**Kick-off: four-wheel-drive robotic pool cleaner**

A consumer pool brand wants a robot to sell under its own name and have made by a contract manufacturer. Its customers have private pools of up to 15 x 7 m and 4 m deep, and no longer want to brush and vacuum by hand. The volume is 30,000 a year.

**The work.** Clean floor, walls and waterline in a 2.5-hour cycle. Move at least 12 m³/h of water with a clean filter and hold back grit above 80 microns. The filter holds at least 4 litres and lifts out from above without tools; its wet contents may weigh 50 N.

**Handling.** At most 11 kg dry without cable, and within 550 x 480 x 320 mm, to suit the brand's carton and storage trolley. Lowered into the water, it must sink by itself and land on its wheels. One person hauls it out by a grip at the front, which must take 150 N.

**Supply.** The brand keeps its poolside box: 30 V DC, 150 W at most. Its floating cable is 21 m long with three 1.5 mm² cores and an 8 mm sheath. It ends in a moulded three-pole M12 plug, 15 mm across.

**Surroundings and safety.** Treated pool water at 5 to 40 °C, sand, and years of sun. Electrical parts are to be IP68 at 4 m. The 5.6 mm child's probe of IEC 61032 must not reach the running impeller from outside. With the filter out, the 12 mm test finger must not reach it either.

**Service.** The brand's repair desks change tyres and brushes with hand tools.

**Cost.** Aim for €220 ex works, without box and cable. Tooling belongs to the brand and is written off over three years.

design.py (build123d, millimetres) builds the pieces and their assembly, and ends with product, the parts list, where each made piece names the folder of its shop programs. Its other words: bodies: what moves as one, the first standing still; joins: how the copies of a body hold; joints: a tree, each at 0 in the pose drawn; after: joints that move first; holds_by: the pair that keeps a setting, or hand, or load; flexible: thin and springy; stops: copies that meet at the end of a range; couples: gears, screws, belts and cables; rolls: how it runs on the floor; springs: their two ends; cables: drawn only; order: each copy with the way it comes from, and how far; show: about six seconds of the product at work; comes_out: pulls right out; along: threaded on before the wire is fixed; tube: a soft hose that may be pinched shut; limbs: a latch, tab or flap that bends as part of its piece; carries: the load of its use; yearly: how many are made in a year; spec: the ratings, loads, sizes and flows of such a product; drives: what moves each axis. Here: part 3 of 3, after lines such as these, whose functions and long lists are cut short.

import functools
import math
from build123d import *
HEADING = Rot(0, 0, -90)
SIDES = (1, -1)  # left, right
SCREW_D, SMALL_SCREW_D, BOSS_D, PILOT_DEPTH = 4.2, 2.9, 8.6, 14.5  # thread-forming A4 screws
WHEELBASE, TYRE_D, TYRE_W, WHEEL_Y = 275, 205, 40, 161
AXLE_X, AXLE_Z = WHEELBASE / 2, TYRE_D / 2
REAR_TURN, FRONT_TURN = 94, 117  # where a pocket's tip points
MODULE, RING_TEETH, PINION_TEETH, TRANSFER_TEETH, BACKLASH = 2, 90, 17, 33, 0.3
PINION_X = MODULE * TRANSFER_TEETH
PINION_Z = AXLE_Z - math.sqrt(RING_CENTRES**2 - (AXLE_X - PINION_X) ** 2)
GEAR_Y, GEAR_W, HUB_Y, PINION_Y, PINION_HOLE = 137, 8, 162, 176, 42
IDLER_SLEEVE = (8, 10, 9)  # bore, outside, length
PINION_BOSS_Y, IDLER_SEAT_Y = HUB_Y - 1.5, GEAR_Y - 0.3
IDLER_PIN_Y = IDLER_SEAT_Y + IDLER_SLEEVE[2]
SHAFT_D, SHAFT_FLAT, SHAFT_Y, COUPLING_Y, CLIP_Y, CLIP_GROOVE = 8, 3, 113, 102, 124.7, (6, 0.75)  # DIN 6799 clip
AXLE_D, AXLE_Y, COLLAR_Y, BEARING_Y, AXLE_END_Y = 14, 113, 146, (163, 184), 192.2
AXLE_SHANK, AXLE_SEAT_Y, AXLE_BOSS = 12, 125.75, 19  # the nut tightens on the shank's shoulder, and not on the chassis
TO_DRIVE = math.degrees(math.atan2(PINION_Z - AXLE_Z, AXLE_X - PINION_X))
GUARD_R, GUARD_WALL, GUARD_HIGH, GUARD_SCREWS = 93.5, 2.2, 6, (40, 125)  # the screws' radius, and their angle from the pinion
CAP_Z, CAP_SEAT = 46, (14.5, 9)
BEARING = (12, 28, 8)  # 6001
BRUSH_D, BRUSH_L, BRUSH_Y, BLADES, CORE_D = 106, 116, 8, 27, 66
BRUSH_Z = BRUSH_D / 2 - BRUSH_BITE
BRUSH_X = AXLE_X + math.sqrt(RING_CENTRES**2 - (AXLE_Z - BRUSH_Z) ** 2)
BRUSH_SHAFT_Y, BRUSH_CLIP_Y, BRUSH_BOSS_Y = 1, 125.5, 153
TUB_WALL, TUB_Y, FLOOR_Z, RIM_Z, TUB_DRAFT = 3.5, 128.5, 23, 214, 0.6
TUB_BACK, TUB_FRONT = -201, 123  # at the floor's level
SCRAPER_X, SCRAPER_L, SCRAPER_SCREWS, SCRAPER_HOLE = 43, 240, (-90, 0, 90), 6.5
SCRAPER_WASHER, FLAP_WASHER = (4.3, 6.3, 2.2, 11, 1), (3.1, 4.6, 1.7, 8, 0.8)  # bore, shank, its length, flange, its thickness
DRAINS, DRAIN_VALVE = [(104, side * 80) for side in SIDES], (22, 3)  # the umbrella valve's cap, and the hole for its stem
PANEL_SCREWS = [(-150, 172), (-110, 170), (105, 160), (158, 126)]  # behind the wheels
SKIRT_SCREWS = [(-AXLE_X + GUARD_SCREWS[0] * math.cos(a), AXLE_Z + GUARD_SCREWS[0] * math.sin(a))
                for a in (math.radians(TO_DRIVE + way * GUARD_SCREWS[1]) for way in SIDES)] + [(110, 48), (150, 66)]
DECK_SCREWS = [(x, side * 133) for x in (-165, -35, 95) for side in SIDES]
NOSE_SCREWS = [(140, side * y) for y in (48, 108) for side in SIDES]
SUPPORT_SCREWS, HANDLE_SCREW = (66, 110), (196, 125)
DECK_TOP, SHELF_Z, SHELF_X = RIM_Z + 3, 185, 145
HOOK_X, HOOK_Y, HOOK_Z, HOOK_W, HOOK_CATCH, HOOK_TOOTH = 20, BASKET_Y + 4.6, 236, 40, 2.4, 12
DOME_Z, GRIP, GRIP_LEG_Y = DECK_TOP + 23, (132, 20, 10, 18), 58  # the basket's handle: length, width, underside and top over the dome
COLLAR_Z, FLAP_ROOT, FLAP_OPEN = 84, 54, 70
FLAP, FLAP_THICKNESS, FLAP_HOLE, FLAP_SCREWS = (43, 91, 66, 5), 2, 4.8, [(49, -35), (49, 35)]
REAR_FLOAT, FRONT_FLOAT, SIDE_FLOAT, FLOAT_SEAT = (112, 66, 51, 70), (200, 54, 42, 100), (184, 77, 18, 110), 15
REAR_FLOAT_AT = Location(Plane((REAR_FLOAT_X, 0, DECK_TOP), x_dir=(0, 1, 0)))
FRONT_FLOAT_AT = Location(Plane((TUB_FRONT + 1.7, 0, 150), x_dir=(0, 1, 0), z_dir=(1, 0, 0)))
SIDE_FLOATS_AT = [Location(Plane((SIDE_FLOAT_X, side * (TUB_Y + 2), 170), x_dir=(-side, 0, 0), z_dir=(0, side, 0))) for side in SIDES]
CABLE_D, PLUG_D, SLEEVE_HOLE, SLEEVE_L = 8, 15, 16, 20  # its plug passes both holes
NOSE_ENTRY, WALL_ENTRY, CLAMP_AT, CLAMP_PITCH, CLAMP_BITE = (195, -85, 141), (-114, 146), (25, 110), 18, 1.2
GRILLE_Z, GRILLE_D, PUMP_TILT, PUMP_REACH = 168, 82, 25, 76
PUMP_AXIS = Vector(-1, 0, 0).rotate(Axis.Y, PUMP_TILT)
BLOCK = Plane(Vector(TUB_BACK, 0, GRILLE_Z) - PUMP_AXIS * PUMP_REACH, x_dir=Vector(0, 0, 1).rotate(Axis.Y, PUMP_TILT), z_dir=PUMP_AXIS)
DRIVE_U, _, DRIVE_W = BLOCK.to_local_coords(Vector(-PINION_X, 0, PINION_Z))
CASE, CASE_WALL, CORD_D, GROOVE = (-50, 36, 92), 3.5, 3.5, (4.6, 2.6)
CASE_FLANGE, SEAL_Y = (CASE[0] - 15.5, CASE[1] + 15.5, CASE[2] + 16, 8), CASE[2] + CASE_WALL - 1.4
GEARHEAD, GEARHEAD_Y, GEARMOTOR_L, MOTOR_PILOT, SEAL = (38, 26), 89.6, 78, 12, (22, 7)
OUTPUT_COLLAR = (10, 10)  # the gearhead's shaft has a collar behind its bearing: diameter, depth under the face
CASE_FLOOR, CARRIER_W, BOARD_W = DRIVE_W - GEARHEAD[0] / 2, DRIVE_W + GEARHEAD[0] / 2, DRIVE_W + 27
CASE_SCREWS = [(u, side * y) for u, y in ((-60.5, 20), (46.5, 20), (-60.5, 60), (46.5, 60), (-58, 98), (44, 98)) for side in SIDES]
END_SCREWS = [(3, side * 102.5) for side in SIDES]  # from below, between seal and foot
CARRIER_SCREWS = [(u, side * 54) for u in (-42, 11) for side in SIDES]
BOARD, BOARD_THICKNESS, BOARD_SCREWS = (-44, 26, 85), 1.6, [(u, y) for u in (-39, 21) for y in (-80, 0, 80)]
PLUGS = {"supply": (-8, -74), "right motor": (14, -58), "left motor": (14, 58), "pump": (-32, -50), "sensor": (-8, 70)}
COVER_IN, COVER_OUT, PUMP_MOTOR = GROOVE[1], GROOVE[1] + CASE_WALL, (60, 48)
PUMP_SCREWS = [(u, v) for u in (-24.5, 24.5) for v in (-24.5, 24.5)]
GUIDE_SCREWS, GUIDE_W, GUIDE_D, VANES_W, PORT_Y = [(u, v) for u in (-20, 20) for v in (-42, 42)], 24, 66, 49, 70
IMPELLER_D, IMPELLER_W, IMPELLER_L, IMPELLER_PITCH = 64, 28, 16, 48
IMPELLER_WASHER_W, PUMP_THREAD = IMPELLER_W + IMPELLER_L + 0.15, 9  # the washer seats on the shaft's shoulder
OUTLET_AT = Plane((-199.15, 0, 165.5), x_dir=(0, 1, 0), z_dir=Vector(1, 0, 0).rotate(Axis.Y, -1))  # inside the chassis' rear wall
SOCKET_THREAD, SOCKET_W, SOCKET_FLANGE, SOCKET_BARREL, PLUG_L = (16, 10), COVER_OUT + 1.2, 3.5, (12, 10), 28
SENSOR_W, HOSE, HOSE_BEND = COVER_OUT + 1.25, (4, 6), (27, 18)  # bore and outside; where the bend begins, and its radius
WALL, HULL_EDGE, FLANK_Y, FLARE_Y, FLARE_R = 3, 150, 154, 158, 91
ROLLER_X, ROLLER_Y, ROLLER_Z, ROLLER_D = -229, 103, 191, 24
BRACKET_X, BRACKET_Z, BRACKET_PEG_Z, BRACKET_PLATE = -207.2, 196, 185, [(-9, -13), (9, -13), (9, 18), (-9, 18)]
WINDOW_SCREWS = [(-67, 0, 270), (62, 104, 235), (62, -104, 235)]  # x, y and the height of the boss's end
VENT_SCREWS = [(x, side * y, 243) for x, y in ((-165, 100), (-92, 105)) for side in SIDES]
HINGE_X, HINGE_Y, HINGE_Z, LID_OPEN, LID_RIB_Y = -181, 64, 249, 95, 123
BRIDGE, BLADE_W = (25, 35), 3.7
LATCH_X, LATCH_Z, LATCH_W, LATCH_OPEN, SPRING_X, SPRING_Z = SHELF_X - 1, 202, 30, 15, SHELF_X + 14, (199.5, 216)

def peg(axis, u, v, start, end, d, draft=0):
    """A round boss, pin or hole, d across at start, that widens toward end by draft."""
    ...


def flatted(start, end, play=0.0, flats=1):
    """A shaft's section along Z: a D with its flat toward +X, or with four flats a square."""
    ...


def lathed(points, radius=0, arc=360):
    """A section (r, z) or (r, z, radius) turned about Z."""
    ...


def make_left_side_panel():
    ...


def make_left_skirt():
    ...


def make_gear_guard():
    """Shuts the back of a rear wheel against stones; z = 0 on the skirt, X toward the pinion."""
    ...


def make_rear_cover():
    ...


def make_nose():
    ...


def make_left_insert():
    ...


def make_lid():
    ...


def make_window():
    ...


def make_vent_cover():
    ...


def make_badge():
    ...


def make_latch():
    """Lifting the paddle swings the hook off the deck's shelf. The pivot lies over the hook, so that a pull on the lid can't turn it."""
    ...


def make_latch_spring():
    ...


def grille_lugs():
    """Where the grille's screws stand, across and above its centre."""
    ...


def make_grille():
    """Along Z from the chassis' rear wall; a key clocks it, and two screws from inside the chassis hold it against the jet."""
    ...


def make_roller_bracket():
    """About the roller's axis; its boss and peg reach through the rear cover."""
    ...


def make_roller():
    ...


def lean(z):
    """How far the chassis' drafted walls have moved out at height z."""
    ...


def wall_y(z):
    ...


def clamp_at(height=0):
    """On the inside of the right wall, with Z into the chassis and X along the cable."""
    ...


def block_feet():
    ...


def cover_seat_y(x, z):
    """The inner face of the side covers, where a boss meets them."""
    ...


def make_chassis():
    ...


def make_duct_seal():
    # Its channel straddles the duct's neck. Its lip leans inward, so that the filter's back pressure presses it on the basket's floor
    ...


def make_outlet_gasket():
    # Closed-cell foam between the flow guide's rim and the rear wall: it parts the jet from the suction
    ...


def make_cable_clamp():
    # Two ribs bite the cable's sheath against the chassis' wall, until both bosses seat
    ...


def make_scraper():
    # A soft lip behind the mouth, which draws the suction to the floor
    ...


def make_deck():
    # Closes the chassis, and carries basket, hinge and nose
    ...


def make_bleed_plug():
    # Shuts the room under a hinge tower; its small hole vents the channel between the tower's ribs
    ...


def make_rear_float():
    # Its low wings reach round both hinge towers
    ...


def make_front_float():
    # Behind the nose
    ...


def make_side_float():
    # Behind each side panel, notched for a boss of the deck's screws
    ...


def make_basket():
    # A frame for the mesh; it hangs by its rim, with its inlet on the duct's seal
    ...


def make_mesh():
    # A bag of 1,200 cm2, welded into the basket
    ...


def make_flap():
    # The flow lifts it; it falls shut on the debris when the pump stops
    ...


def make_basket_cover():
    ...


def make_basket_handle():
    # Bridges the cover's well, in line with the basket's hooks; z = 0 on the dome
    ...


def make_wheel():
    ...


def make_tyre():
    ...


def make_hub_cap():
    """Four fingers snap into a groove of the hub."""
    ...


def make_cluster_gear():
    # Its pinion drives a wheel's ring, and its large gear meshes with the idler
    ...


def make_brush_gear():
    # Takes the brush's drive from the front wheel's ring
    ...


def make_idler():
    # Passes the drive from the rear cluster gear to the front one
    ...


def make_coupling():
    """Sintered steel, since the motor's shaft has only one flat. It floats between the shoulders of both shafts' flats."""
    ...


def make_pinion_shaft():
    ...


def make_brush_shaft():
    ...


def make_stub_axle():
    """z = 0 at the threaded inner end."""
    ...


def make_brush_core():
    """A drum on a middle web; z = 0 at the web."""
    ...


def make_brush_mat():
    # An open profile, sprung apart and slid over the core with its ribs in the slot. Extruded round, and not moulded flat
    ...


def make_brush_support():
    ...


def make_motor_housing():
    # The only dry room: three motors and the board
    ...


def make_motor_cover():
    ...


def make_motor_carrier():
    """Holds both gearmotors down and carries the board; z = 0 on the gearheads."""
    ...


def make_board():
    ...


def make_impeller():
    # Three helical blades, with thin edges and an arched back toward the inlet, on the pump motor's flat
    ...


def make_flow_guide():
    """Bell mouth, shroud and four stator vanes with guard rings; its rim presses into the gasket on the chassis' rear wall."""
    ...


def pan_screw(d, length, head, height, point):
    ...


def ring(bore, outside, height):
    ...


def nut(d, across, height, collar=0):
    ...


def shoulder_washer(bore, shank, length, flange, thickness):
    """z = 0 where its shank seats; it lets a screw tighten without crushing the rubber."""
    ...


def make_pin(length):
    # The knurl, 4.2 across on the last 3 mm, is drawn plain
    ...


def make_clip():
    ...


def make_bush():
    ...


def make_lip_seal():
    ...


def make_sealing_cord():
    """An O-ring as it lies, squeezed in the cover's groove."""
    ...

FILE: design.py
def make_sleeve():
    """A slit grommet with a tapered bend relief; z = 0 under its flange."""
    r, bore = SLEEVE_HOLE / 2, CABLE_D / 2
    with BuildPart() as sleeve:
        add(lathed([(bore, -2), (r + 2.5, -2), (r + 2.5, 0), (r + 0.2, 0), (r + 0.2, 8), (bore + 1.5, SLEEVE_L), (bore, SLEEVE_L)]))
    return sleeve.part


def make_socket():
    """A bulkhead socket with an M12 x 1 barrel (IEC 61076-2-111); z = 0 under its flange."""
    (d, long), (barrel, high) = SOCKET_THREAD, SOCKET_BARREL
    with BuildPart() as socket:
        with BuildSketch():
            RegularPolygon(11, 6, major_radius=False)
        extrude(amount=SOCKET_FLANGE)
        add([peg("z", 0, 0, 0, -long, d), peg("z", 0, 0, 0, SOCKET_FLANGE + high, barrel)])
        add(peg("z", 0, 0, SOCKET_FLANGE + 2, SOCKET_FLANGE + high, 8.2), mode=Mode.SUBTRACT)
    return socket.part


def make_plug():
    """The floating cable's moulded plug with its coupling nut; z = 0 on the socket's flange."""
    r, (barrel, high) = PLUG_D / 2, SOCKET_BARREL
    with BuildPart() as plug:
        add(lathed([(0, 2), (4, 2), (4, high), (barrel / 2, high), (barrel / 2, 1), (r, 1), (r, 13), (r - 1, 13), (CABLE_D / 2 + 1, PLUG_L), (0, PLUG_L)]))
    return plug.part


def make_drain_valve():
    """z = 0 on the floor's underside; a bulb on the stem holds it."""
    cap, stem = (size / 2 for size in DRAIN_VALVE)
    with BuildPart() as valve:
        add(lathed([(0, -2), (3, -1.8), (cap, -0.5), (cap, 0.15), (cap - 1, 0.15), (stem, -0.5), (stem, TUB_WALL), (stem + 0.6, TUB_WALL), (stem + 0.6, TUB_WALL + 0.8), (stem - 0.5, TUB_WALL + 4), (0, TUB_WALL + 4)]))
    return valve.part


def make_hose():
    """Leads the pool's own pressure to the sensor, past the suction in the hull."""
    start, radius = HOSE_BEND
    corner = [(0, PORT_Y, start), (0, PORT_Y + radius, start + radius)]
    path = Wire([Edge.make_line((0, PORT_Y, SENSOR_W + 8), corner[0]), Edge.make_tangent_arc(corner[0], (0, 0, 1), corner[1]), Edge.make_line(corner[1], (0, GEAR_Y, start + radius))])
    with BuildPart() as hose:
        with BuildSketch(Plane(path @ 0)):
            Circle(HOSE[1] / 2)
            Circle(HOSE[0] / 2, mode=Mode.SUBTRACT)
        sweep(path=path)
    return hose.part


def make_sensor():
    with BuildPart() as sensor:
        add(lathed([(0, -14), (5, -14), (5, 0), (8, 0), (8, 8, 1), (2.2, 8), (2.2, 15), (1.8, 17), (1, 17), (1, 5), (0, 5)]))
    return sensor.part


def make_gearmotor():
    (size, length), (collar, deep) = GEARHEAD, OUTPUT_COLLAR
    with BuildPart() as motor:
        with BuildSketch():
            RectangleRounded(size, size, 3)
        extrude(amount=-length)
        add([peg("z", 0, 0, -length, -GEARMOTOR_L, size - 2), peg("z", 0, 0, 0, 3, MOTOR_PILOT)])
        add([peg("z", 0, 0, -deep, 4, SHAFT_D + 0.04), peg("z", 0, 0, -12, 0.1 - deep, collar + 0.6)], mode=Mode.SUBTRACT)
    return motor.part


def make_gearmotor_shaft():
    start, (collar, deep) = COUPLING_Y - GEARHEAD_Y, OUTPUT_COLLAR
    with BuildPart() as shaft:
        add([peg("z", 0, 0, -11.9, -deep, collar), peg("z", 0, 0, -deep, start, SHAFT_D), flatted(start, start + 10)])
    return shaft.part


def make_pump_motor():
    size, length = PUMP_MOTOR
    with BuildPart() as motor:
        with BuildSketch():
            RectangleRounded(size, size, 4)
            with Locations(*PUMP_SCREWS):
                Circle(2.3, mode=Mode.SUBTRACT)
        extrude(amount=-5)
        add([peg("z", 0, 0, -5, -length, size), peg("z", 0, 0, 0, 3, MOTOR_PILOT)])
        add([peg("z", 0, 0, 3 - length, 4, SHAFT_D + 0.04), peg("z", 0, 0, 9 - length, -8, 36.6)], mode=Mode.SUBTRACT)
    return motor.part


def make_pump_rotor():
    length, seat = PUMP_MOTOR[1], IMPELLER_W - COVER_IN
    with BuildPart() as rotor:
        add([peg("z", 0, 0, 3.1 - length, seat, SHAFT_D), peg("z", 0, 0, 9.3 - length, -8.3, 36)])
        add([flatted(seat, IMPELLER_WASHER_W - COVER_IN), peg("z", 0, 0, seat, IMPELLER_WASHER_W - COVER_IN + PUMP_THREAD, 5)])
    return rotor.part


# ---------------------------------------------------------------- places

UP, DOWN, AHEAD, ASTERN = (0, 0, 1), (0, 0, -1), (1, 0, 0), (-1, 0, 0)
IN_BLOCK = Location(BLOCK)
HUBS = [(way * AXLE_X, side) for way in (-1, 1) for side in SIDES]  # rear left, rear right, front left, front right


def across(x, y, z, side, angle=0):
    """On the left or right side with Z pointing out; X points angle degrees up from ahead."""
    return Location(Plane((x, side * y, z), x_dir=Vector(1, 0, 0).rotate(Axis.Y, -angle), z_dir=(0, side, 0)))


def facing(point, way):
    return Location(Plane(point, z_dir=way))


def toward(x0, z0, x1, z1):
    return math.degrees(math.atan2(z1 - z0, x1 - x0))


# Angles at which the teeth mesh, from the rear wheel through to the brush
RATIO = RING_TEETH / PINION_TEETH
TO_TRANSFER = toward(AXLE_X, AXLE_Z, PINION_X, PINION_Z)
TO_BRUSH = toward(AXLE_X, AXLE_Z, BRUSH_X, BRUSH_Z)
DRIVE_TURN = TO_DRIVE + (REAR_TURN - TO_DRIVE) * RATIO
IDLER_TURN = 180 + 180 / TRANSFER_TEETH - DRIVE_TURN
TRANSFER_TURN = 180 + 180 / TRANSFER_TEETH - IDLER_TURN
FRONT_MESHED = FRONT_TURN + math.remainder(TO_TRANSFER + (TRANSFER_TURN - TO_TRANSFER) / RATIO - FRONT_TURN, 360 / RING_TEETH)
BRUSH_TURN = -90 + math.remainder(90 + TO_BRUSH + (FRONT_MESHED - TO_BRUSH) * RATIO, 360 / PINION_TEETH)
PINIONS = [(x, side, turn) for x, turn in ((-PINION_X, DRIVE_TURN), (PINION_X, TRANSFER_TURN)) for side in SIDES]
SHAFT_ENDS = [(x, PINION_Z, side) for x, side, _ in PINIONS] + [(BRUSH_X, BRUSH_Z, side) for side in SIDES]


def on_hub(y):
    return [across(x, y, AXLE_Z, side, REAR_TURN if x < 0 else FRONT_MESHED) for x, side in HUBS]


def float_seats(size, place, above=0):
    return [place * Pos(side * size[3] / 2, 0, FLOAT_SEAT + above) for side in SIDES]


FLOATS = {"rear float": (REAR_FLOAT, REAR_FLOAT_AT), "front float": (FRONT_FLOAT, FRONT_FLOAT_AT), **{f"side float {side}": (SIDE_FLOAT, at) for side, at in zip(SIDES, SIDE_FLOATS_AT)}}

# Where each thread-forming screw bears, by what it fastens
SCREWS = {
    "pump motor": [IN_BLOCK * facing((u, y, COVER_IN - 5), DOWN) for u, y in PUMP_SCREWS],
    "carrier": [IN_BLOCK * Pos(u, y, CARRIER_W + 3) for u, y in CARRIER_SCREWS],
    "motor cover": [IN_BLOCK * Pos(u, y, COVER_OUT) for u, y in CASE_SCREWS],
    "cover ends": [IN_BLOCK * facing((u, y, -CASE_WALL), DOWN) for u, y in END_SCREWS],
    "clamp": [clamp_at(-TUB_WALL) * facing((0, way * CLAMP_PITCH / 2, 0), DOWN) for way in SIDES],
    "basket handle": [facing((HOOK_X, side * GRIP_LEG_Y, DOME_Z - 2.5), DOWN) for side in SIDES],
    "flow guide": [IN_BLOCK * Pos(u, y, GUIDE_W + 3) for u, y in GUIDE_SCREWS],
    "scraper": [facing((SCRAPER_X, y, FLOOR_Z - SCRAPER_WASHER[2] - SCRAPER_WASHER[4]), DOWN) for y in SCRAPER_SCREWS],
    "support": [facing((TUB_FRONT + lean(z) - TUB_WALL - 0.04, 0, z), ASTERN) for z in SUPPORT_SCREWS],
    "bracket": [facing((TUB_BACK - lean(BRACKET_Z) + TUB_WALL + 0.04, side * ROLLER_Y, BRACKET_Z), AHEAD) for side in SIDES],
    "nose": [facing((x, y, SHELF_Z), DOWN) for x, y in NOSE_SCREWS],
    "deck": [*(Pos(x, y, DECK_TOP) for x, y in DECK_SCREWS), Pos(HANDLE_SCREW[0], 0, HANDLE_SCREW[1] + WALL)],
    **{f"block {side}": [across(x, wall_y(z) + 0.04, z, side) for x, z in block_feet()] for side in SIDES},
    **{f"idler {side}": [across(0, IDLER_PIN_Y + 1, PINION_Z, side)] for side in SIDES},
    **{f"covers {side}": [across(x, cover_seat_y(x, z) + WALL, z, side) for x, z in PANEL_SCREWS + SKIRT_SCREWS[2:]] for side in SIDES},
    **{f"guard {side}": [across(x, FLANK_Y + GUARD_WALL, z, side) for x, z in SKIRT_SCREWS[:2]] for side in SIDES},
    **{name: float_seats(*where, 1) for name, where in FLOATS.items()},
}
SMALL_SCREWS = {
    "board": [IN_BLOCK * Pos(u, y, BOARD_W + BOARD_THICKNESS) for u, y in BOARD_SCREWS],
    "flap": [Pos(x, y, COLLAR_Z + FLAP_WASHER[2] + FLAP_WASHER[4]) for x, y in FLAP_SCREWS],
    "lid": [facing((x, y, z - 2), DOWN) for x, y, z in WINDOW_SCREWS + VENT_SCREWS],
}
GRILLE_SCREWS = [facing((TUB_BACK - lean(GRILLE_Z + up) + TUB_WALL + 0.04, y, GRILLE_Z + up), AHEAD) for y, up in grille_lugs()]
SLEEVES = [facing((TUB_FRONT + lean(WALL_ENTRY[1]), *WALL_ENTRY), ASTERN), facing(NOSE_ENTRY, (0, 1, 0))]

if __name__ == "__main__":
    side_panel, skirt, corner_insert = make_left_side_panel(), make_left_skirt(), make_left_insert()
    wheel, tyre, hub_cap, stub_axle = make_wheel(), make_tyre(), make_hub_cap(), make_stub_axle()
    cluster_gear, idler, brush_gear, coupling = make_cluster_gear(), make_idler(), make_brush_gear(), make_coupling()
    pinion_shaft, brush_shaft, brush_core, brush_mat = make_pinion_shaft(), make_brush_shaft(), make_brush_core(), make_brush_mat()
    bracket, roller, gearmotor, gearmotor_shaft = make_roller_bracket(), make_roller(), make_gearmotor(), make_gearmotor_shaft()
    inner_ring, outer_ring = ring(BEARING[0], 17.1, BEARING[2]), ring(17.14, BEARING[1], BEARING[2])
    bush, clip, lip_seal, sleeve, drain_valve, short_pin = make_bush(), make_clip(), make_lip_seal(), make_sleeve(), make_drain_valve(), make_pin(16)
    screw = pan_screw(SCREW_D, 16, 8, 3.5, True)
    small_screw, grille_screw = (pan_screw(SMALL_SCREW_D, length, 5.5, 2.4, True) for length in (9.5, 8))
    gear_screw, wheel_screw = pan_screw(4, 8, 8, 3.1, False), pan_screw(5, 10, 9.5, 3.7, False)
    gear_washer, wheel_washer, axle_washer, axle_nut = ring(4.3, 12, 1), ring(5.3, 15, 1.2), ring(8.4, 16, 1.6), nut(8, 13, 6.8, 2.4)
    side_float, scraper_washer, flap_washer = make_side_float(), shoulder_washer(*SCRAPER_WASHER), shoulder_washer(*FLAP_WASHER)
    gear_guard, bleed_plug, idler_sleeve = make_gear_guard(), make_bleed_plug(), ring(*IDLER_SLEEVE)
    assembly = Compound(children=[
        Pos() * make_chassis(),  # Chassis-1
        Pos() * make_deck(),  # Deck-1
        Pos() * side_panel,  # Left side panel-1
        Pos() * side_panel.mirror(Plane.XZ),  # Right side panel-1
        Pos() * skirt,  # Left skirt-1
        Pos() * skirt.mirror(Plane.XZ),  # Right skirt-1
        *[across(-AXLE_X, FLANK_Y, AXLE_Z, side, TO_DRIVE) * gear_guard for side in SIDES],  # Gear guard
        Pos() * make_nose(),  # Nose-1
        Pos() * corner_insert,  # Left corner insert-1
        Pos() * corner_insert.mirror(Plane.XZ),  # Right corner insert-1
        Pos() * make_rear_cover(),  # Rear cover-1
        Location(Plane((TUB_BACK - lean(GRILLE_Z + GRILLE_D / 2), 0, GRILLE_Z), x_dir=(0, 1, 0), z_dir=ASTERN)) * Rot(0, 0, 180) * make_grille(),  # Grille-1
        *[Pos(ROLLER_X, side * ROLLER_Y, ROLLER_Z) * bracket for side in SIDES],  # Roller bracket
        *[across(ROLLER_X, ROLLER_Y, ROLLER_Z, side) * roller for side in SIDES],  # Wall roller
        *[across(ROLLER_X, ROLLER_Y - 8, ROLLER_Z, side) * short_pin for side in SIDES],  # Roller pin
        Pos() * make_lid(),  # Lid-1
        Pos() * make_window(),  # Window-1
        Pos() * make_vent_cover(),  # Vent cover-1
        Pos() * make_badge(),  # Badge-1
        Pos() * make_latch(),  # Latch-1
        Pos(SPRING_X, 0, SPRING_Z[0]) * make_latch_spring(),  # Latch spring-1
        across(LATCH_X, -18, LATCH_Z, 1) * make_pin(36),  # Latch pin-1
        *[across(HINGE_X, HINGE_Y - 10, HINGE_Z, side) * short_pin for side in SIDES],  # Hinge pin
        Pos() * make_basket(),  # Filter basket-1
        Pos() * make_mesh(),  # Filter mesh-1
        Pos() * make_basket_cover(),  # Basket cover-1
        Pos(HOOK_X, 0, DOME_Z) * make_basket_handle(),  # Basket handle-1
        Pos() * make_duct_seal(),  # Duct seal-1
        Location(OUTLET_AT) * make_outlet_gasket(),  # Outlet gasket-1
        *[Pos(x, y, FLOOR_Z) * drain_valve for x, y in DRAINS],  # Drain valve
        *[Pos(HINGE_X + sum(BRIDGE) / 2 - 0.8, side * HINGE_Y, RIM_Z) * bleed_plug for side in SIDES],  # Bleed plug
        Pos(0, 0, COLLAR_Z) * make_flap(),  # Inlet flap-1
        *[Pos(x, y, COLLAR_Z) * flap_washer for x, y in FLAP_SCREWS],  # Flap washer
        Pos(SCRAPER_X, 0, FLOOR_Z) * make_scraper(),  # Scraper-1
        *[facing((SCRAPER_X, y, FLOOR_Z), DOWN) * scraper_washer for y in SCRAPER_SCREWS],  # Scraper washer
        REAR_FLOAT_AT * make_rear_float(),  # Rear float-1
        FRONT_FLOAT_AT * make_front_float(),  # Front float-1
        *[place * side_float for place in SIDE_FLOATS_AT],  # Side float
        *[place * gear_washer for where in FLOATS.values() for place in float_seats(*where)],  # Float washer
        *[place * wheel for place in on_hub(WHEEL_Y)],  # Wheel
        *[place * tyre for place in on_hub(WHEEL_Y)],  # Tyre
        *[place * hub_cap for place in on_hub(WHEEL_Y + CAP_Z)],  # Hub cap
        *[across(x, AXLE_Y, AXLE_Z, side) * stub_axle for x, side in HUBS],  # Stub axle
        *[place * inner_ring for y in BEARING_Y for place in on_hub(y)],  # Bearing inner ring
        *[place * outer_ring for y in BEARING_Y for place in on_hub(y)],  # Bearing outer ring
        *[place * wheel_washer for place in on_hub(AXLE_END_Y)],  # Wheel washer
        *[place * wheel_screw for place in on_hub(AXLE_END_Y + 1.2)],  # Wheel screw, thread lock
        *[across(x, AXLE_SEAT_Y - 1.6, AXLE_Z, side) * axle_washer for x, side in HUBS],  # Axle washer
        *[across(x, AXLE_SEAT_Y - 1.6, AXLE_Z, side) * Rot(180, 0, 0) * axle_nut for x, side in HUBS],  # Axle nut
        *[across(x, HUB_Y, PINION_Z, side, turn) * cluster_gear for x, side, turn in PINIONS],  # Cluster gear
        *[across(x, SHAFT_Y, PINION_Z, side, turn) * pinion_shaft for x, side, turn in PINIONS],  # Pinion shaft
        *[across(x, (BRUSH_CLIP_Y if x == BRUSH_X else CLIP_Y) + 0.02, z, side, 180 if x == BRUSH_X else -90) * clip for x, z, side in SHAFT_ENDS],  # Shaft clip
        *[across(0, GEAR_Y, PINION_Z, side, IDLER_TURN) * idler for side in SIDES],  # Idler gear
        *[across(0, IDLER_SEAT_Y, PINION_Z, side) * idler_sleeve for side in SIDES],  # Idler sleeve
        *[across(0, IDLER_PIN_Y, PINION_Z, side) * gear_washer for side in SIDES],  # Idler washer
        *[across(x, BRUSH_BOSS_Y if x == BRUSH_X else PINION_BOSS_Y, z, side) * bush for x, z, side in SHAFT_ENDS],  # Shaft bush
        *[across(x, PINION_Y, z, side) * gear_washer for x, z, side in SHAFT_ENDS],  # Gear washer
        *[across(x, PINION_Y + 1, z, side) * gear_screw for x, z, side in SHAFT_ENDS],  # Gear screw, thread lock
        *[across(BRUSH_X, HUB_Y, BRUSH_Z, side, BRUSH_TURN) * brush_gear for side in SIDES],  # Brush gear
        *[across(BRUSH_X, BRUSH_SHAFT_Y, BRUSH_Z, side, BRUSH_TURN) * brush_shaft for side in SIDES],  # Brush shaft
        *[across(BRUSH_X, BRUSH_Y + BRUSH_L / 2, BRUSH_Z, side, BRUSH_TURN) * brush_core for side in SIDES],  # Brush core
        *[across(BRUSH_X, BRUSH_Y + BRUSH_L / 2, BRUSH_Z, side, BRUSH_TURN) * brush_mat for side in SIDES],  # Brush mat
        Pos() * make_brush_support(),  # Brush support-1
        IN_BLOCK * make_motor_housing(),  # Motor housing-1
        IN_BLOCK * make_motor_cover(),  # Motor cover-1
        IN_BLOCK * make_sealing_cord(),  # Sealing ring-1
        IN_BLOCK * Pos(0, 0, CARRIER_W) * make_motor_carrier(),  # Motor carrier-1
        IN_BLOCK * Pos(0, 0, BOARD_W) * make_board(),  # Control board-1
        *[across(-PINION_X, GEARHEAD_Y, PINION_Z, side, -PUMP_TILT) * gearmotor for side in SIDES],  # Gearmotor
        *[across(-PINION_X, GEARHEAD_Y, PINION_Z, side, DRIVE_TURN) * gearmotor_shaft for side in SIDES],  # Gearmotor shaft
        *[across(-PINION_X, COUPLING_Y, PINION_Z, side, DRIVE_TURN) * coupling for side in SIDES],  # Coupling
        *[across(-PINION_X, SEAL_Y, PINION_Z, side) * lip_seal for side in SIDES],  # Lip seal
        *[IN_BLOCK * Pos(0, 0, COVER_OUT + k * SEAL[1]) * lip_seal for k in (0, 1)],  # Lip seal
        IN_BLOCK * Pos(0, 0, COVER_IN) * make_pump_motor(),  # Pump motor-1
        IN_BLOCK * Pos(0, 0, COVER_IN) * make_pump_rotor(),  # Pump rotor-1
        IN_BLOCK * Pos(0, 0, IMPELLER_W) * make_impeller(),  # Impeller-1
        IN_BLOCK * Pos(0, 0, IMPELLER_WASHER_W) * wheel_washer,  # Impeller washer-1
        IN_BLOCK * Pos(0, 0, IMPELLER_WASHER_W + 1.2) * nut(5, 8, 4.7, 1.5),  # Impeller nut-1
        IN_BLOCK * make_flow_guide(),  # Flow guide-1
        IN_BLOCK * Pos(0, PORT_Y, COVER_OUT) * ring(10, 16, 1.5),  # Sensor seal-1
        IN_BLOCK * Pos(0, PORT_Y, SENSOR_W) * make_sensor(),  # Pressure sensor-1
        IN_BLOCK * make_hose(),  # Sensor hose-1
        IN_BLOCK * Pos(0, PORT_Y, COVER_IN - 5) * nut(10, 16, 5),  # Sensor nut-1
        IN_BLOCK * Pos(0, -PORT_Y, COVER_OUT) * ring(16, 22, 1.5),  # Socket seal-1
        IN_BLOCK * Pos(0, -PORT_Y, SOCKET_W) * make_socket(),  # Cable socket-1
        IN_BLOCK * Pos(0, -PORT_Y, COVER_IN - 5) * nut(16, 22, 5),  # Socket nut-1
        IN_BLOCK * Pos(0, -PORT_Y, SOCKET_W + SOCKET_FLANGE) * make_plug(),  # Cable plug-1
        clamp_at() * make_cable_clamp(),  # Cable clamp-1
        *[place * sleeve for place in SLEEVES],  # Cable sleeve
        *[place * screw for places in SCREWS.values() for place in places],  # Screw
        *[place * small_screw for places in SMALL_SCREWS.values() for place in places],  # Small screw
        *[place * grille_screw for place in GRILLE_SCREWS],  # Grille screw
    ])
    assembly.locate(HEADING)


# ---------------------------------------------------------------- the product, in the turned frame

def world(*point):
    """A point or direction of the robot's frame after HEADING."""
    x, y, z = Vector(*point)
    return [round(y, 3), round(-x, 3), round(z, 3)]


def in_block(*point):
    return world(BLOCK.from_local_coords(point))


def copies(name, *numbers):
    return [f"{name}-{n}" for n in numbers]


def screws(*names, table=SCREWS, piece="Screw"):
    order = [key for key, places in table.items() for _ in places]
    return copies(piece, *(k + 1 for k, key in enumerate(order) if key in names))


def small_screws(name):
    return screws(name, table=SMALL_SCREWS, piece="Small screw")


def put(what, way, travel):
    return {"put": [what] if isinstance(what, str) else what, "from": world(way), "travel": travel}


def made(folder, material, finish, **more):
    return {"folder": folder, "material": material, "finish": finish, **more}


def stainless(name):
    return {"bought": name, "material": "stainless steel 316", "finish": "stainless steel"}


def thread(male, d, pitch, z0, z1):
    return {"male": male, "d": d, "pitch": pitch, "from": [0, 0, z0], "to": [0, 0, z1]}


def hinge(name, at, axis=(0, 1, 0), on="frame", **more):
    return {"name": name, "type": "hinge", "on": on, "moves": name, "at": world(at), "axis": world(axis), **more}


def lead(d, finish, *points):
    """A cable on the frame through these points."""
    ways = [Vector(points[min(k + 1, len(points) - 1)]) - Vector(points[max(k - 1, 0)]) for k in range(len(points))]
    return {"d": d, "finish": finish, "through": [["frame", p, [round(v, 3) for v in way.normalized()]] for p, way in zip(points, ways)]}


NAVY, BLACK, GREY, WHITE = "#22365f plastic", "#18181a plastic", "#a3a4a6 plastic", "#e8e6df plastic"
HANDS = (("left", 1, 1), ("right", 2, -1))  # name, copy number, side
GEARMOTOR = "DC motor 24 V 15 W with 36:1 planetary gearhead, 0.9 N m at 132 rpm, with Hall encoder"
PUMP = "brushless pump motor 30 V 75 W, 0.25 N m at 2800 rpm, with Hall sensors and commutation"
GEAR_SCREW, WHEEL_SCREW = "Gear screw, thread lock", "Wheel screw, thread lock"  # bought with a nylon patch
TERMINAL_W = BOARD_W + 8


def wheel_parts(n):
    return [f"Wheel-{n}", f"Tyre-{n}", f"Hub cap-{n}", *copies("Bearing outer ring", n, n + 4)]


def pinion_parts(n):
    return [f"{name}-{n}" for name in ("Cluster gear", "Pinion shaft", "Shaft clip", "Gear washer", GEAR_SCREW)]


def float_steps(name, copy, way):
    k = 2 * list(FLOATS).index(name)
    return [put(copy, way, 30), put(copies("Float washer", k + 1, k + 2), way, 45), put(screws(name), way, 55)]


def side_steps(n, side):
    """Axles, bushes and gears of one side go in from that side."""
    out, inward = (0, side, 0), (0, -side, 0)
    return {
        "axles": [put(copies("Shaft bush", n, n + 2, n + 4), out, 20), put(copies("Stub axle", n, n + 2), out, 40),
                  put(copies("Axle washer", n, n + 2), inward, 15), put(copies("Axle nut", n, n + 2), inward, 15)],
        # The cradle holds the motor block in line while the drive shaft and its screws go in
        "gears": [put(copies("Pinion shaft", n, n + 2), out, 55), put(copies("Shaft clip", n, n + 2), UP, 15), put(screws(f"block {side}"), out, 20),
                  *float_steps(f"side float {side}", f"Side float-{n}", out),
                  put(f"Idler sleeve-{n}", out, 12), put(f"Idler gear-{n}", out, 15), put(f"Idler washer-{n}", out, 10), put(screws(f"idler {side}"), out, 20),
                  put(copies("Cluster gear", n, n + 2), out, 45), put(copies("Gear washer", n, n + 2), out, 10), put(copies(GEAR_SCREW, n, n + 2), out, 12),
                  {"group": f"brush {n}", "steps": [{"put": [f"Brush core-{n}"]}, put(f"Brush mat-{n}", out, 120)]},
                  put(f"@brush {n}", AHEAD, 120), put(f"Brush shaft-{n}", out, 180), put(f"Shaft clip-{n + 4}", AHEAD, 60)],
        "outside": [put(f"{'Left' if side > 0 else 'Right'} skirt-1", out, 70), put(f"{'Left' if side > 0 else 'Right'} side panel-1", out, 90), put(screws(f"covers {side}"), out, 20),
                    put(f"Gear guard-{n}", out, 45), put(screws(f"guard {side}"), out, 20),
                    put(f"Brush gear-{n}", out, 18), put(f"Gear washer-{n + 4}", out, 10), put(f"{GEAR_SCREW}-{n + 4}", out, 12),
                    *(step for k in (n, n + 2) for step in (
                        {"group": f"wheel {k}", "steps": [{"put": [f"Wheel-{k}"]}, put(f"Tyre-{k}", out, 45),
                                                          put([f"Bearing inner ring-{k}", f"Bearing outer ring-{k}"], inward, 25),
                                                          put([f"Bearing inner ring-{k + 4}", f"Bearing outer ring-{k + 4}"], out, 30)]},
                        put(f"@wheel {k}", out, 50), put(f"Wheel washer-{k}", out, 20), put(f"{WHEEL_SCREW}-{k}", out, 30), put(f"Hub cap-{k}", out, 16)))],
    }


STEPS = [side_steps(n, side) for _, n, side in HANDS]
ORDER = [
    {"put": ["Chassis-1"]},
    *(step for side in STEPS for step in side["axles"]),
    put("Scraper-1", DOWN, 20), put(copies("Scraper washer", 1, 2, 3), DOWN, 15), put(screws("scraper"), DOWN, 20),
    put("Brush support-1", AHEAD, 20), put(screws("support"), ASTERN, 20),
    put(copies("Drain valve", 1, 2), DOWN, 12), put("Duct seal-1", UP, 15), put("Outlet gasket-1", AHEAD, 15),
    put("Grille-1", ASTERN, 10), put(copies("Grille screw", 1, 2), AHEAD, 15),
    {"group": "pump", "steps": [
        {"put": ["Motor cover-1"]}, put("Lip seal-3", PUMP_AXIS, 22), put("Lip seal-4", PUMP_AXIS, 15), put(["Pump motor-1", "Pump rotor-1"], -PUMP_AXIS, 55), put(screws("pump motor"), -PUMP_AXIS, 60),
        put(["Sensor seal-1", "Socket seal-1"], PUMP_AXIS, 10), put(["Cable socket-1", "Pressure sensor-1"], PUMP_AXIS, 20), put(["Socket nut-1", "Sensor nut-1"], -PUMP_AXIS, 15),
        put("Sealing ring-1", -PUMP_AXIS, 55)]},
    {"group": "motor block", "steps": [
        {"put": ["Motor housing-1"]},
        *(step for _, n, side in HANDS for step in (
            put(f"Lip seal-{n}", (0, side, 0), 12),
            {"put": [f"Gearmotor-{n}", f"Gearmotor shaft-{n}"], "path": [world(0, -22.6 * side, 0), world(PUMP_AXIS * 110)]},
            put(f"Coupling-{n}", (0, side, 0), 15))),
        put("Motor carrier-1", PUMP_AXIS, 80), put(screws("carrier"), PUMP_AXIS, 80), put("Control board-1", PUMP_AXIS, 60), put(small_screws("board"), PUMP_AXIS, 65),
        put("@pump", PUMP_AXIS, 55), put(screws("motor cover"), PUMP_AXIS, 20), put(screws("cover ends"), -PUMP_AXIS, 20),
        put("Impeller-1", PUMP_AXIS, 30), put("Impeller washer-1", PUMP_AXIS, 12), put("Impeller nut-1", PUMP_AXIS, 12), put("Flow guide-1", PUMP_AXIS, 35), put(screws("flow guide"), PUMP_AXIS, 20)]},
    # The block, shut and leak-tested, comes down clear of the outlet's gasket and drops into its cradle
    {"put": ["@motor block"], "path": [world(0, 0, 22), world(4, 0, 0), world(0, 0, 160)]},

    {"put": ["Sensor hose-1"], "in_place": "threaded"},
    # The cable's plug is passed through the loose nose and the front wall; the slit sleeves go round the cable afterwards
    put("Cable plug-1", PUMP_AXIS, 12), put("Cable clamp-1", (0, 1, 0), 15), put(screws("clamp"), (0, -1, 0), 20), put("Cable sleeve-1", AHEAD, 25),
    *(step for side in STEPS for step in side["gears"]),
    *float_steps("front float", "Front float-1", AHEAD), put("Rear cover-1", ASTERN, 35),
    *(step for _, n, side in HANDS for step in (
        {"group": f"roller {n}", "steps": [{"put": [f"Roller bracket-{n}"]}, put(f"Wall roller-{n}", ASTERN, 25), put(f"Roller pin-{n}", (0, side, 0), 20)]},
        put(f"@roller {n}", ASTERN, 15))),
    {"put": screws("bracket"), "path": [world(35, 0, 0), world(0, 0, 50)]},
    {"group": "deck", "steps": [
        {"put": ["Nose-1"]}, put(["Left corner insert-1", "Right corner insert-1"], UP, 15), put("Cable sleeve-2", (0, -1, 0), 25),
        {"put": ["Deck-1"], "path": [world(0, 0, -0.5), world(-60, 0, 0)]}, put(screws("nose"), DOWN, 20), put(copies("Bleed plug", 1, 2), DOWN, 25),
        *float_steps("rear float", "Rear float-1", UP)]},
    {"put": ["@deck"], "path": [world(22, 0, 0.5), world(0, 0, 110)]}, put(screws("deck"), UP, 100),
    {"group": "filter cover", "steps": [{"put": ["Basket cover-1"]}, put("Basket handle-1", UP, 15), put(screws("basket handle"), DOWN, 25)]},
    {"group": "filter", "steps": [
        {"put": ["Filter basket-1"]}, put("Filter mesh-1", UP, 160), put("Inlet flap-1", UP, 160), put(copies("Flap washer", 1, 2), UP, 160),
        put(small_screws("flap"), UP, 165), put("@filter cover", UP, 55)]},
    put("@filter", UP, 170),
    {"group": "lid", "steps": [
        {"put": ["Lid-1"]}, put("Window-1", UP, 30), put(["Vent cover-1", "Badge-1"], UP, 35), put(small_screws("lid"), DOWN, 15),
        put("Latch spring-1", DOWN, 15), put("Latch-1", DOWN, 25), put("Latch pin-1", (0, 1, 0), 45)]},
    {"put": ["@lid"], "path": [world(2.3, 0, 0), world(0, 0, 90)]},
    *({"put": [f"Hinge pin-{n}"], "path": [world(0, 18 * side, 0), world(10, 0, -20), world(0, 100 * side, 0)]} for _, n, side in HANDS),
    *(step for side in STEPS for step in side["outside"]),
]

# Supply: 30 V DC, 5 A at most, from the poolside box through 21 m of floating cable (3 x 1.5 mm2), which runs unbroken to the socket on the motor block.
#   Cable       outside the nose's sleeve its 8 mm sheath carries a foamed jacket, 14 across at 0.6 g/cm3, that floats it
#   30 V rail   plug, socket and its lead -> J1, fuse, surge diode and a transistor against reversed poles; the box cuts it to stop the robot
#   3.3 V rail  converter on the board behind a 0.5 A fuse, 0.1 A: controller, gyroscope with accelerometer, encoders, pressure sensor
#   Gearmotors  24 V by PWM, 0.9 A, held to 1.8 A at their peak torque: a 2 A fuse and a reversing bridge each, J2 and J3, six-core leads with the Hall encoder
#   Pump motor  30 V, 2.9 A: a switch that the controller opens when the shunt reads too much, J4, four-core lead with speed input and tacho
#   Pressure and temperature sensor: I2C on J5; data to the box: the third core, switched between ground and 30 V
CABLES = [
    lead(CABLE_D, "grey rubber", *(world(Vector(NOSE_ENTRY) + (0, y, 0)) for y in (SLEEVE_L - 1, 8, -3)), world(189, -107, 143),
         world(172, -117, 146), world(150, -116, 146), world(128, *WALL_ENTRY), world(116, *WALL_ENTRY), world(104, *WALL_ENTRY), world(80, -117, 136), world(58, -120, 117),
         *(world((clamp_at(CABLE_D / 2) * Pos(x, 0, 0)).position) for x in (14, 0, -14)), world(-20, -120, 119), world(-60, -119, 143), world(-103, -119, 157), world(-135, -119, 160),
         in_block(12, -118, 40), in_block(10, -111, 57), in_block(6, -94, 64), in_block(2, -78, 58), in_block(0, -71.5, 49),
         *(in_block(0, -PORT_Y, SOCKET_W + SOCKET_FLANGE + PLUG_L - inside) for inside in (0, 10))),
    # Each gearmotor's lead leaves the side of its end cap
    *(lead(3, "black rubber", in_block(DRIVE_U + GEARHEAD[0] / 2 - 1, side * 20, DRIVE_W), in_block(12, side * 20, DRIVE_W + 2), in_block(23, side * 21, -70), in_block(31, side * 26, -58),
           in_block(30, side * 38, -42), in_block(22, side * 52, -35), in_block(*PLUGS[f"{name} motor"], TERMINAL_W)) for name, _, side in HANDS),
    # These three lie in a loop, so that they plug in while the cover is held open; the socket's contacts click into their housing once its nut is on
    lead(4, "black rubber", in_block(0, -PORT_Y, SOCKET_W - SOCKET_THREAD[1]), in_block(0, -PORT_Y + 1, -13), in_block(3, -63, -23), in_block(7, -51, -26), in_block(2, -39, -26),
         in_block(-11, -36, -26), in_block(-21, -45, -26), in_block(-21, -59, -26), in_block(-13, -70, -31), in_block(*PLUGS["supply"], TERMINAL_W)),
    lead(4, "black rubber", in_block(14, -26.5, -14), in_block(21, -44, -14), in_block(24, -64, -14), in_block(13, -82, -14), in_block(-10, -86, -14), in_block(-31, -80, -14),
         in_block(-39, -64, -17), in_block(-34, -52, -27), in_block(*PLUGS["pump"], TERMINAL_W)),
    lead(3, "black rubber", in_block(0, PORT_Y, COVER_OUT - 12.75), in_block(4, PORT_Y - 1, -18), in_block(17, 61, -24), in_block(18, 45, -22), in_block(0, 38, -20),
         in_block(-24, 43, -18), in_block(-33, 58, -18), in_block(-24, 70, -21), in_block(-11, PORT_Y, -29), in_block(*PLUGS["sensor"], TERMINAL_W)),
]

product = {
    "name": "Robotic pool cleaner, four-wheel drive",
    "yearly": 30000,
    "pieces": {
        "Chassis": made("chassis", "ASA", GREY),
        "Deck": made("deck", "ASA", "#55575a plastic"),
        "Left side panel": made("left_side_panel", "ASA", NAVY),
        "Right side panel": made("right_side_panel", "ASA", NAVY),
        "Left skirt": made("left_skirt", "ASA", NAVY),
        "Right skirt": made("right_skirt", "ASA", NAVY),
        "Gear guard": made("gear_guard", "ASA", BLACK),
        "Nose": made("nose", "ASA", NAVY),
        "Left corner insert": made("left_insert", "ASA", NAVY),
        "Right corner insert": made("right_insert", "ASA", NAVY),
        "Rear cover": made("rear_cover", "ASA", NAVY),
        "Grille": made("grille", "ASA", "#4a4a4c plastic"),
        "Roller bracket": made("roller_bracket", "ASA", BLACK),
        "Wall roller": made("roller", "acetal (POM)", BLACK),
        "Lid": made("lid", "ASA", NAVY),
        "Window": made("window", "PC", "clear"),
        "Vent cover": made("vent_cover", "ASA", NAVY),
        "Badge": made("badge", "ASA", "#2b2b2d plastic"),
        "Latch": made("latch", "acetal (POM)", NAVY),
        "Latch spring": made("latch_spring", "stainless steel 316", "stainless steel"),
        "Filter basket": made("basket", "PP", GREY),
        "Basket cover": made("basket_cover", "PC", "clear"),
        "Basket handle": made("basket_handle", "ASA", "#55575a plastic"),
        "Inlet flap": made("flap", "rubber EPDM", "grey rubber"),
        "Duct seal": made("duct_seal", "rubber EPDM", "black rubber"),
        "Outlet gasket": made("outlet_gasket", "foam", "black rubber"),
        "Bleed plug": made("bleed_plug", "rubber EPDM", "black rubber"),
        "Cable clamp": made("cable_clamp", "PP-GF30", BLACK),
        "Scraper": made("scraper", "TPE", "black rubber"),
        "Rear float": made("rear_float", "foam", "#d9d3c7 plastic"),
        "Front float": made("front_float", "foam", "#d9d3c7 plastic"),
        "Side float": made("side_float", "foam", "#d9d3c7 plastic"),
        "Wheel": made("wheel", "ASA", "#242426 plastic"),
        "Tyre": made("tyre", "TPU", BLACK),
        "Hub cap": made("hub_cap", "ASA", "#242426 plastic"),
        "Stub axle": made("stub_axle", "stainless steel 316", "stainless steel"),
        "Cluster gear": made("cluster_gear", "acetal (POM)", WHITE),
        "Idler gear": made("idler", "acetal (POM)", WHITE),
        "Brush gear": made("brush_gear", "acetal (POM)", BLACK),
        "Coupling": made("coupling", "sintered stainless steel", "stainless steel"),
        "Pinion shaft": made("pinion_shaft", "stainless steel 316", "stainless steel"),
        "Brush shaft": made("brush_shaft", "stainless steel 316", "stainless steel"),
        "Brush core": made("brush_core", "PP", BLACK),
        "Brush mat": made("brush_mat", "TPE", "#6b6b6d plastic"),
        "Brush support": made("brush_support", "acetal (POM)", NAVY),
        "Motor housing": made("motor_housing", "PP-GF30", BLACK),
        "Motor cover": made("motor_cover", "PP-GF30", BLACK),
        "Motor carrier": made("motor_carrier", "PP-GF30", GREY),
        "Control board": made("board", "FR4", "green"),
        "Impeller": made("impeller", "PP-GF30", "#e6d9a8 plastic"),
        "Flow guide": made("flow_guide", "ASA", BLACK),
        "Gearmotor": {"bought": GEARMOTOR, "material": "steel", "finish": "zinc steel", "grams": 380},
        "Gearmotor shaft": {"bought": GEARMOTOR, "material": "stainless steel 316", "finish": "stainless steel", "grams": 14},
        "Pump motor": {"bought": PUMP, "material": "steel", "finish": "blackened steel", "grams": 560},
        "Pump rotor": {"bought": PUMP, "material": "stainless steel 316", "finish": "stainless steel", "grams": 220,
                       "threads": [thread(True, 5, 0.8, IMPELLER_WASHER_W - COVER_IN, IMPELLER_WASHER_W - COVER_IN + PUMP_THREAD)]},
        "Pressure sensor": {"bought": "pressure and temperature sensor 0-2 bar, I2C, 3.3 V, M10 bulkhead with hose barb", "material": "stainless steel 316", "finish": "stainless steel", "grams": 18,
                            "threads": [thread(True, 10, 1.5, 0, -14)]},
        "Sensor hose": {"bought": "silicone hose 4 x 6", "material": "silicone", "finish": "grey rubber", "grams": 1.6, "tube": HOSE[1]},
        "Cable socket": {"bought": "underwater bulkhead socket M12, 3 poles, 12 A, IP68, M16 thread, with lead", "material": "PBT-GF30", "finish": BLACK, "grams": 14,
                         "threads": [thread(True, SOCKET_THREAD[0], 1.5, 0, -SOCKET_THREAD[1]), thread(True, SOCKET_BARREL[0], 1, SOCKET_FLANGE, SOCKET_FLANGE + SOCKET_BARREL[1])]},
        "Cable plug": {"bought": "underwater plug M12, 3 poles, 12 A, IP68, moulded on the floating cable", "material": "PBT-GF30", "finish": BLACK, "grams": 8,
                       "threads": [thread(False, SOCKET_BARREL[0], 1, 1, SOCKET_BARREL[1])]},
        "Cable sleeve": {"bought": "slit grommet with bend relief, 8 mm cable, 16 mm hole", "material": "rubber EPDM", "finish": "black rubber", "grams": 3},
        "Drain valve": {"bought": "silicone umbrella valve 22 mm", "material": "silicone", "finish": "grey rubber", "grams": 0.5},
        "Filter mesh": {"bought": "polypropylene filter mesh 60 micron, seamed bag", "material": "PP", "finish": WHITE, "grams": 14, "flexible": True},
        "Sealing ring": {"bought": "O-ring 172 x 3.5 EPDM 50 Shore A", "material": "rubber EPDM", "finish": "black rubber", "grams": 6},
        "Sensor seal": {"bought": "flat sealing washer 10 x 16 x 1.5 EPDM", "material": "rubber EPDM", "finish": "black rubber", "grams": 0.2},
        "Socket seal": {"bought": "flat sealing washer 16 x 22 x 1.5 EPDM", "material": "rubber EPDM", "finish": "black rubber", "grams": 0.3},
        "Scraper washer": {"bought": "shoulder washer 4.3 x 6.3 x 11", "material": "acetal (POM)", "finish": BLACK, "grams": 0.2},
        "Flap washer": {"bought": "shoulder washer 3.1 x 4.6 x 8", "material": "acetal (POM)", "finish": BLACK, "grams": 0.1},
        "Lip seal": {"bought": "double-lip shaft seal 8 x 22 x 7 NBR, stainless spring, greased", "material": "rubber NBR", "finish": "black rubber", "grams": 4},
        "Shaft bush": {"bought": "flanged polymer bush 8 x 10 x 15, bore C11", "material": "acetal (POM)", "finish": "#3c3c3c plastic", "grams": 0.7},
        "Socket nut": {"bought": "lock nut M16 x 1.5", "material": "PA6", "finish": BLACK, "grams": 1.2, "threads": [thread(False, SOCKET_THREAD[0], 1.5, 0, 5)]},
        "Bearing inner ring": stainless("BEARING 6001"),
        "Bearing outer ring": stainless("BEARING 6001"),
        "Screw": stainless("TAPPING 4.2x16"),
        "Small screw": stainless("TAPPING 2.9x9.5"),
        "Grille screw": stainless("TAPPING 2.9x8"),
        GEAR_SCREW: stainless("ISO7045 M4x8"),
        WHEEL_SCREW: stainless("ISO7045 M5x10"),
        "Gear washer": stainless("large washer ISO 7093, 4.3 x 12 x 1"),
        "Idler washer": stainless("large washer ISO 7093, 4.3 x 12 x 1"),
        "Float washer": stainless("large washer ISO 7093, 4.3 x 12 x 1"),
        "Wheel washer": stainless("large washer ISO 7093, 5.3 x 15 x 1.2"),
        "Impeller washer": stainless("large washer ISO 7093, 5.3 x 15 x 1.2"),
        "Idler sleeve": stainless("polished spacer sleeve 8 x 10 x 9"),
        "Axle washer": stainless("ISO7089 M8"),
        "Axle nut": stainless("ISO7040 M8"),
        "Impeller nut": stainless("ISO7040 M5"),
        "Sensor nut": stainless("ISO4035 M10"),
        "Shaft clip": stainless("DIN6799 6"),
        "Roller pin": stainless("hinge pin for plastics 4 x 16, one end knurled"),
        "Hinge pin": stainless("hinge pin for plastics 4 x 16, one end knurled"),
        "Latch pin": stainless("hinge pin for plastics 4 x 36, one end knurled"),
    },
    "bodies": {
        "frame": ["Chassis-1"],
        **{key: parts for name, n, _ in HANDS for key, parts in {
            f"{name} rear wheel": wheel_parts(n),
            f"{name} front wheel": wheel_parts(n + 2),
            f"{name} drive pinion": [*pinion_parts(n), f"Coupling-{n}", f"Gearmotor shaft-{n}"],
            f"{name} idler": [f"Idler gear-{n}"],
            f"{name} front pinion": pinion_parts(n + 2),
            f"{name} brush": [f"Brush core-{n}", f"Brush mat-{n}", f"Brush shaft-{n}", f"Brush gear-{n}", *(f"{part}-{n + 4}" for part in ("Shaft clip", "Gear washer", GEAR_SCREW))],
            f"{name} wall roller": [f"Wall roller-{n}"]}.items()},
        "impeller": ["Impeller-1", "Pump rotor-1", "Impeller washer-1", "Impeller nut-1"],
        "lid": ["Lid-1", "Window-1", "Vent cover-1", "Badge-1", "Latch pin-1", "Latch spring-1", *small_screws("lid")],
        "latch": ["Latch-1"],
        "basket": ["Filter basket-1", "Filter mesh-1", "Basket cover-1", "Basket handle-1", *screws("basket handle"), "Inlet flap-1", *copies("Flap washer", 1, 2), *small_screws("flap")],
    },
    "joins": [
        *([f"{name}-{n}", f"Wheel-{n}", "snap"] for n in (1, 2, 3, 4) for name in ("Tyre", "Hub cap")),
        *([f"Bearing outer ring-{n + k}", f"Wheel-{n}", "press"] for n in (1, 2, 3, 4) for k in (0, 4)),
        *([f"Shaft bush-{n}", "Chassis-1", "press"] for n in range(1, 7)),
        *([a, b, "press"] for n in (1, 2, 3, 4) for a, b in ((f"Stub axle-{n}", "Chassis-1"), (f"Cluster gear-{n}", f"Pinion shaft-{n}"))),
        *([f"Drain valve-{n}", "Chassis-1", "snap"] for n in (1, 2)),
        *([a, b, "press"] for n in (1, 2) for a, b in (
            (f"Brush mat-{n}", f"Brush core-{n}"), (f"Brush core-{n}", f"Brush shaft-{n}"), (f"Brush gear-{n}", f"Brush shaft-{n}"),
            (f"Lip seal-{n}", "Motor housing-1"), (f"Roller pin-{n}", f"Roller bracket-{n}"), (f"Hinge pin-{n}", "Deck-1"),
            (f"Lip seal-{n + 2}", "Motor cover-1"), (f"Bleed plug-{n}", "Deck-1"))),
        ["Latch pin-1", "Lid-1", "press"], ["Duct seal-1", "Chassis-1", "press"], ["Outlet gasket-1", "Chassis-1", "glue"],
        ["Cable sleeve-1", "Chassis-1", "press"], ["Cable sleeve-2", "Nose-1", "press"], ["Sensor hose-1", "Pressure sensor-1", "press"],
        ["Left corner insert-1", "Nose-1", "glue"], ["Right corner insert-1", "Nose-1", "glue"],
        ["Badge-1", "Lid-1", "glue"], ["Filter mesh-1", "Filter basket-1", "weld"], ["Basket cover-1", "Filter basket-1", "snap"],
    ],
    "joints": [
        *(joint for name, _, side in HANDS for joint in (
            hinge(f"{name} rear wheel", (-AXLE_X, side * 182, AXLE_Z)),
            hinge(f"{name} front wheel", (AXLE_X, side * 182, AXLE_Z)),
            hinge(f"{name} drive pinion", (-PINION_X, side * 153, PINION_Z)),
            hinge(f"{name} idler", (0, side * 141, PINION_Z)),
            hinge(f"{name} front pinion", (PINION_X, side * 153, PINION_Z)),
            hinge(f"{name} brush", (BRUSH_X, side * 146, BRUSH_Z)),
            hinge(f"{name} wall roller", (ROLLER_X, side * ROLLER_Y, ROLLER_Z)))),
        hinge("impeller", BLOCK.origin, -PUMP_AXIS),  # right-hand blades: clockwise, seen through the grille
        # Past 90 degrees the lid rests on its stop, and needs the hand only on the way there
        hinge("lid", (HINGE_X, 0, HINGE_Z), (0, -1, 0), range=[0, LID_OPEN], after={"latch": LATCH_OPEN}, holds_by="hand"),
        hinge("latch", (LATCH_X, 0, LATCH_Z), (0, -1, 0), on="lid", range=[0, LATCH_OPEN]),
        {"name": "basket", "type": "slide", "on": "frame", "moves": "basket", "at": world(55, 0, DECK_TOP), "axis": [0, 0, 1], "range": [0, 165],
         "comes_out": True, "holds_by": "hand", "after": {"latch": LATCH_OPEN, "lid": LID_OPEN}},
    ],
    "stops": [
        {"joint": "lid", "at": 0, "between": ["Lid-1", "Deck-1"]},
        {"joint": "lid", "at": LID_OPEN, "between": ["Vent cover-1", "Deck-1"]},
        {"joint": "latch", "at": 0, "between": ["Latch-1", "Lid-1"]},
        {"joint": "latch", "at": LATCH_OPEN, "between": ["Latch-1", "Lid-1"]},
        {"joint": "basket", "at": 0, "between": ["Filter basket-1", "Deck-1"]},
    ],
    "limbs": [{"name": "flap", "of": "Inlet flap-1", "box": [[FLAP_ROOT, -FLAP[2] - 1, -1], [FLAP[1] + 1, FLAP[2] + 1, FLAP_THICKNESS + 1]],
               "at": world(FLAP_ROOT, 0, COLLAR_Z + FLAP_THICKNESS), "axis": world(0, -1, 0), "range": [0, FLAP_OPEN]}],
    "springs": [{"copy": "Latch spring-1", "from": ["lid", world(SPRING_X, 0, SPRING_Z[1])], "to": ["latch", world(SPRING_X, 0, SPRING_Z[0])]}],
    "couples": [couple for name, n, _ in HANDS for couple in (
        {"follows": f"{name} drive pinion", "drive": f"{name} rear wheel", "ratio": RATIO, "between": [f"Cluster gear-{n}", f"Wheel-{n}"]},
        {"follows": f"{name} idler", "drive": f"{name} drive pinion", "ratio": -1, "between": [f"Idler gear-{n}", f"Cluster gear-{n}"]},
        {"follows": f"{name} front pinion", "drive": f"{name} idler", "ratio": -1, "between": [f"Cluster gear-{n + 2}", f"Idler gear-{n}"]},
        {"follows": f"{name} front wheel", "drive": f"{name} front pinion", "ratio": 1 / RATIO, "between": [f"Wheel-{n + 2}", f"Cluster gear-{n + 2}"]},
        {"follows": f"{name} brush", "drive": f"{name} front wheel", "ratio": RATIO, "between": [f"Brush gear-{n}", f"Wheel-{n + 2}"]})],
    "drives": [
        *({"joint": f"{name} rear wheel", "by": [f"Gearmotor-{n}", f"Gearmotor shaft-{n}"], "rated": 4, "peak": 8, "speed": 150} for name, n, _ in HANDS),
        {"joint": "impeller", "by": ["Pump motor-1", "Pump rotor-1"], "rated": 0.25, "peak": 0.5, "speed": 16800},
    ],
    "rolls": {"along": world(AHEAD), "wheels": [[f"{name} {axle} wheel", f"Tyre-{n + k}"] for name, n, _ in HANDS for axle, k in (("rear", 0), ("front", 2))]},
    "carries": [{"on": ["Filter basket-1"], "newtons": 50}],
    "cables": CABLES,
    "order": ORDER,
    "show": [
        {"move": {"impeller": 360, "flap": FLAP_OPEN}, "seconds": 0.3, "steady": True},
        {"move": {"roll": 450, "impeller": 3600}, "seconds": 2.2, "steady": True},
        {"move": {"roll": 0, "impeller": 7200}, "seconds": 2, "steady": True},
        {"move": {"flap": 0, "latch": LATCH_OPEN}, "seconds": 0.3},
        {"move": {"lid": LID_OPEN}, "seconds": 1},
        {"move": {"basket": 150}, "seconds": 1},
    ],
    # The hull floods: the flap only keeps the debris in the basket, and is no shut-off valve.
    "spec": {"size": [430, 480, 270], "grams": 10000, "volts": 30, "watts": 150, "ip": 68, "depth_m": 4, "use": "outdoor, wet", "celsius": [5, 40],
             "flows": [{"of": "water", "bar": 0.1, "in": world(71, 0, FLOOR_Z + 3), "out": world(TUB_BACK, 0, GRILLE_Z + 20), "open": {"flap": FLAP_OPEN}}],
             "loads": [{"on": "Nose-1", "newtons": 150, "way": world(AHEAD), "at": world(222, 0, 160)}]},
}
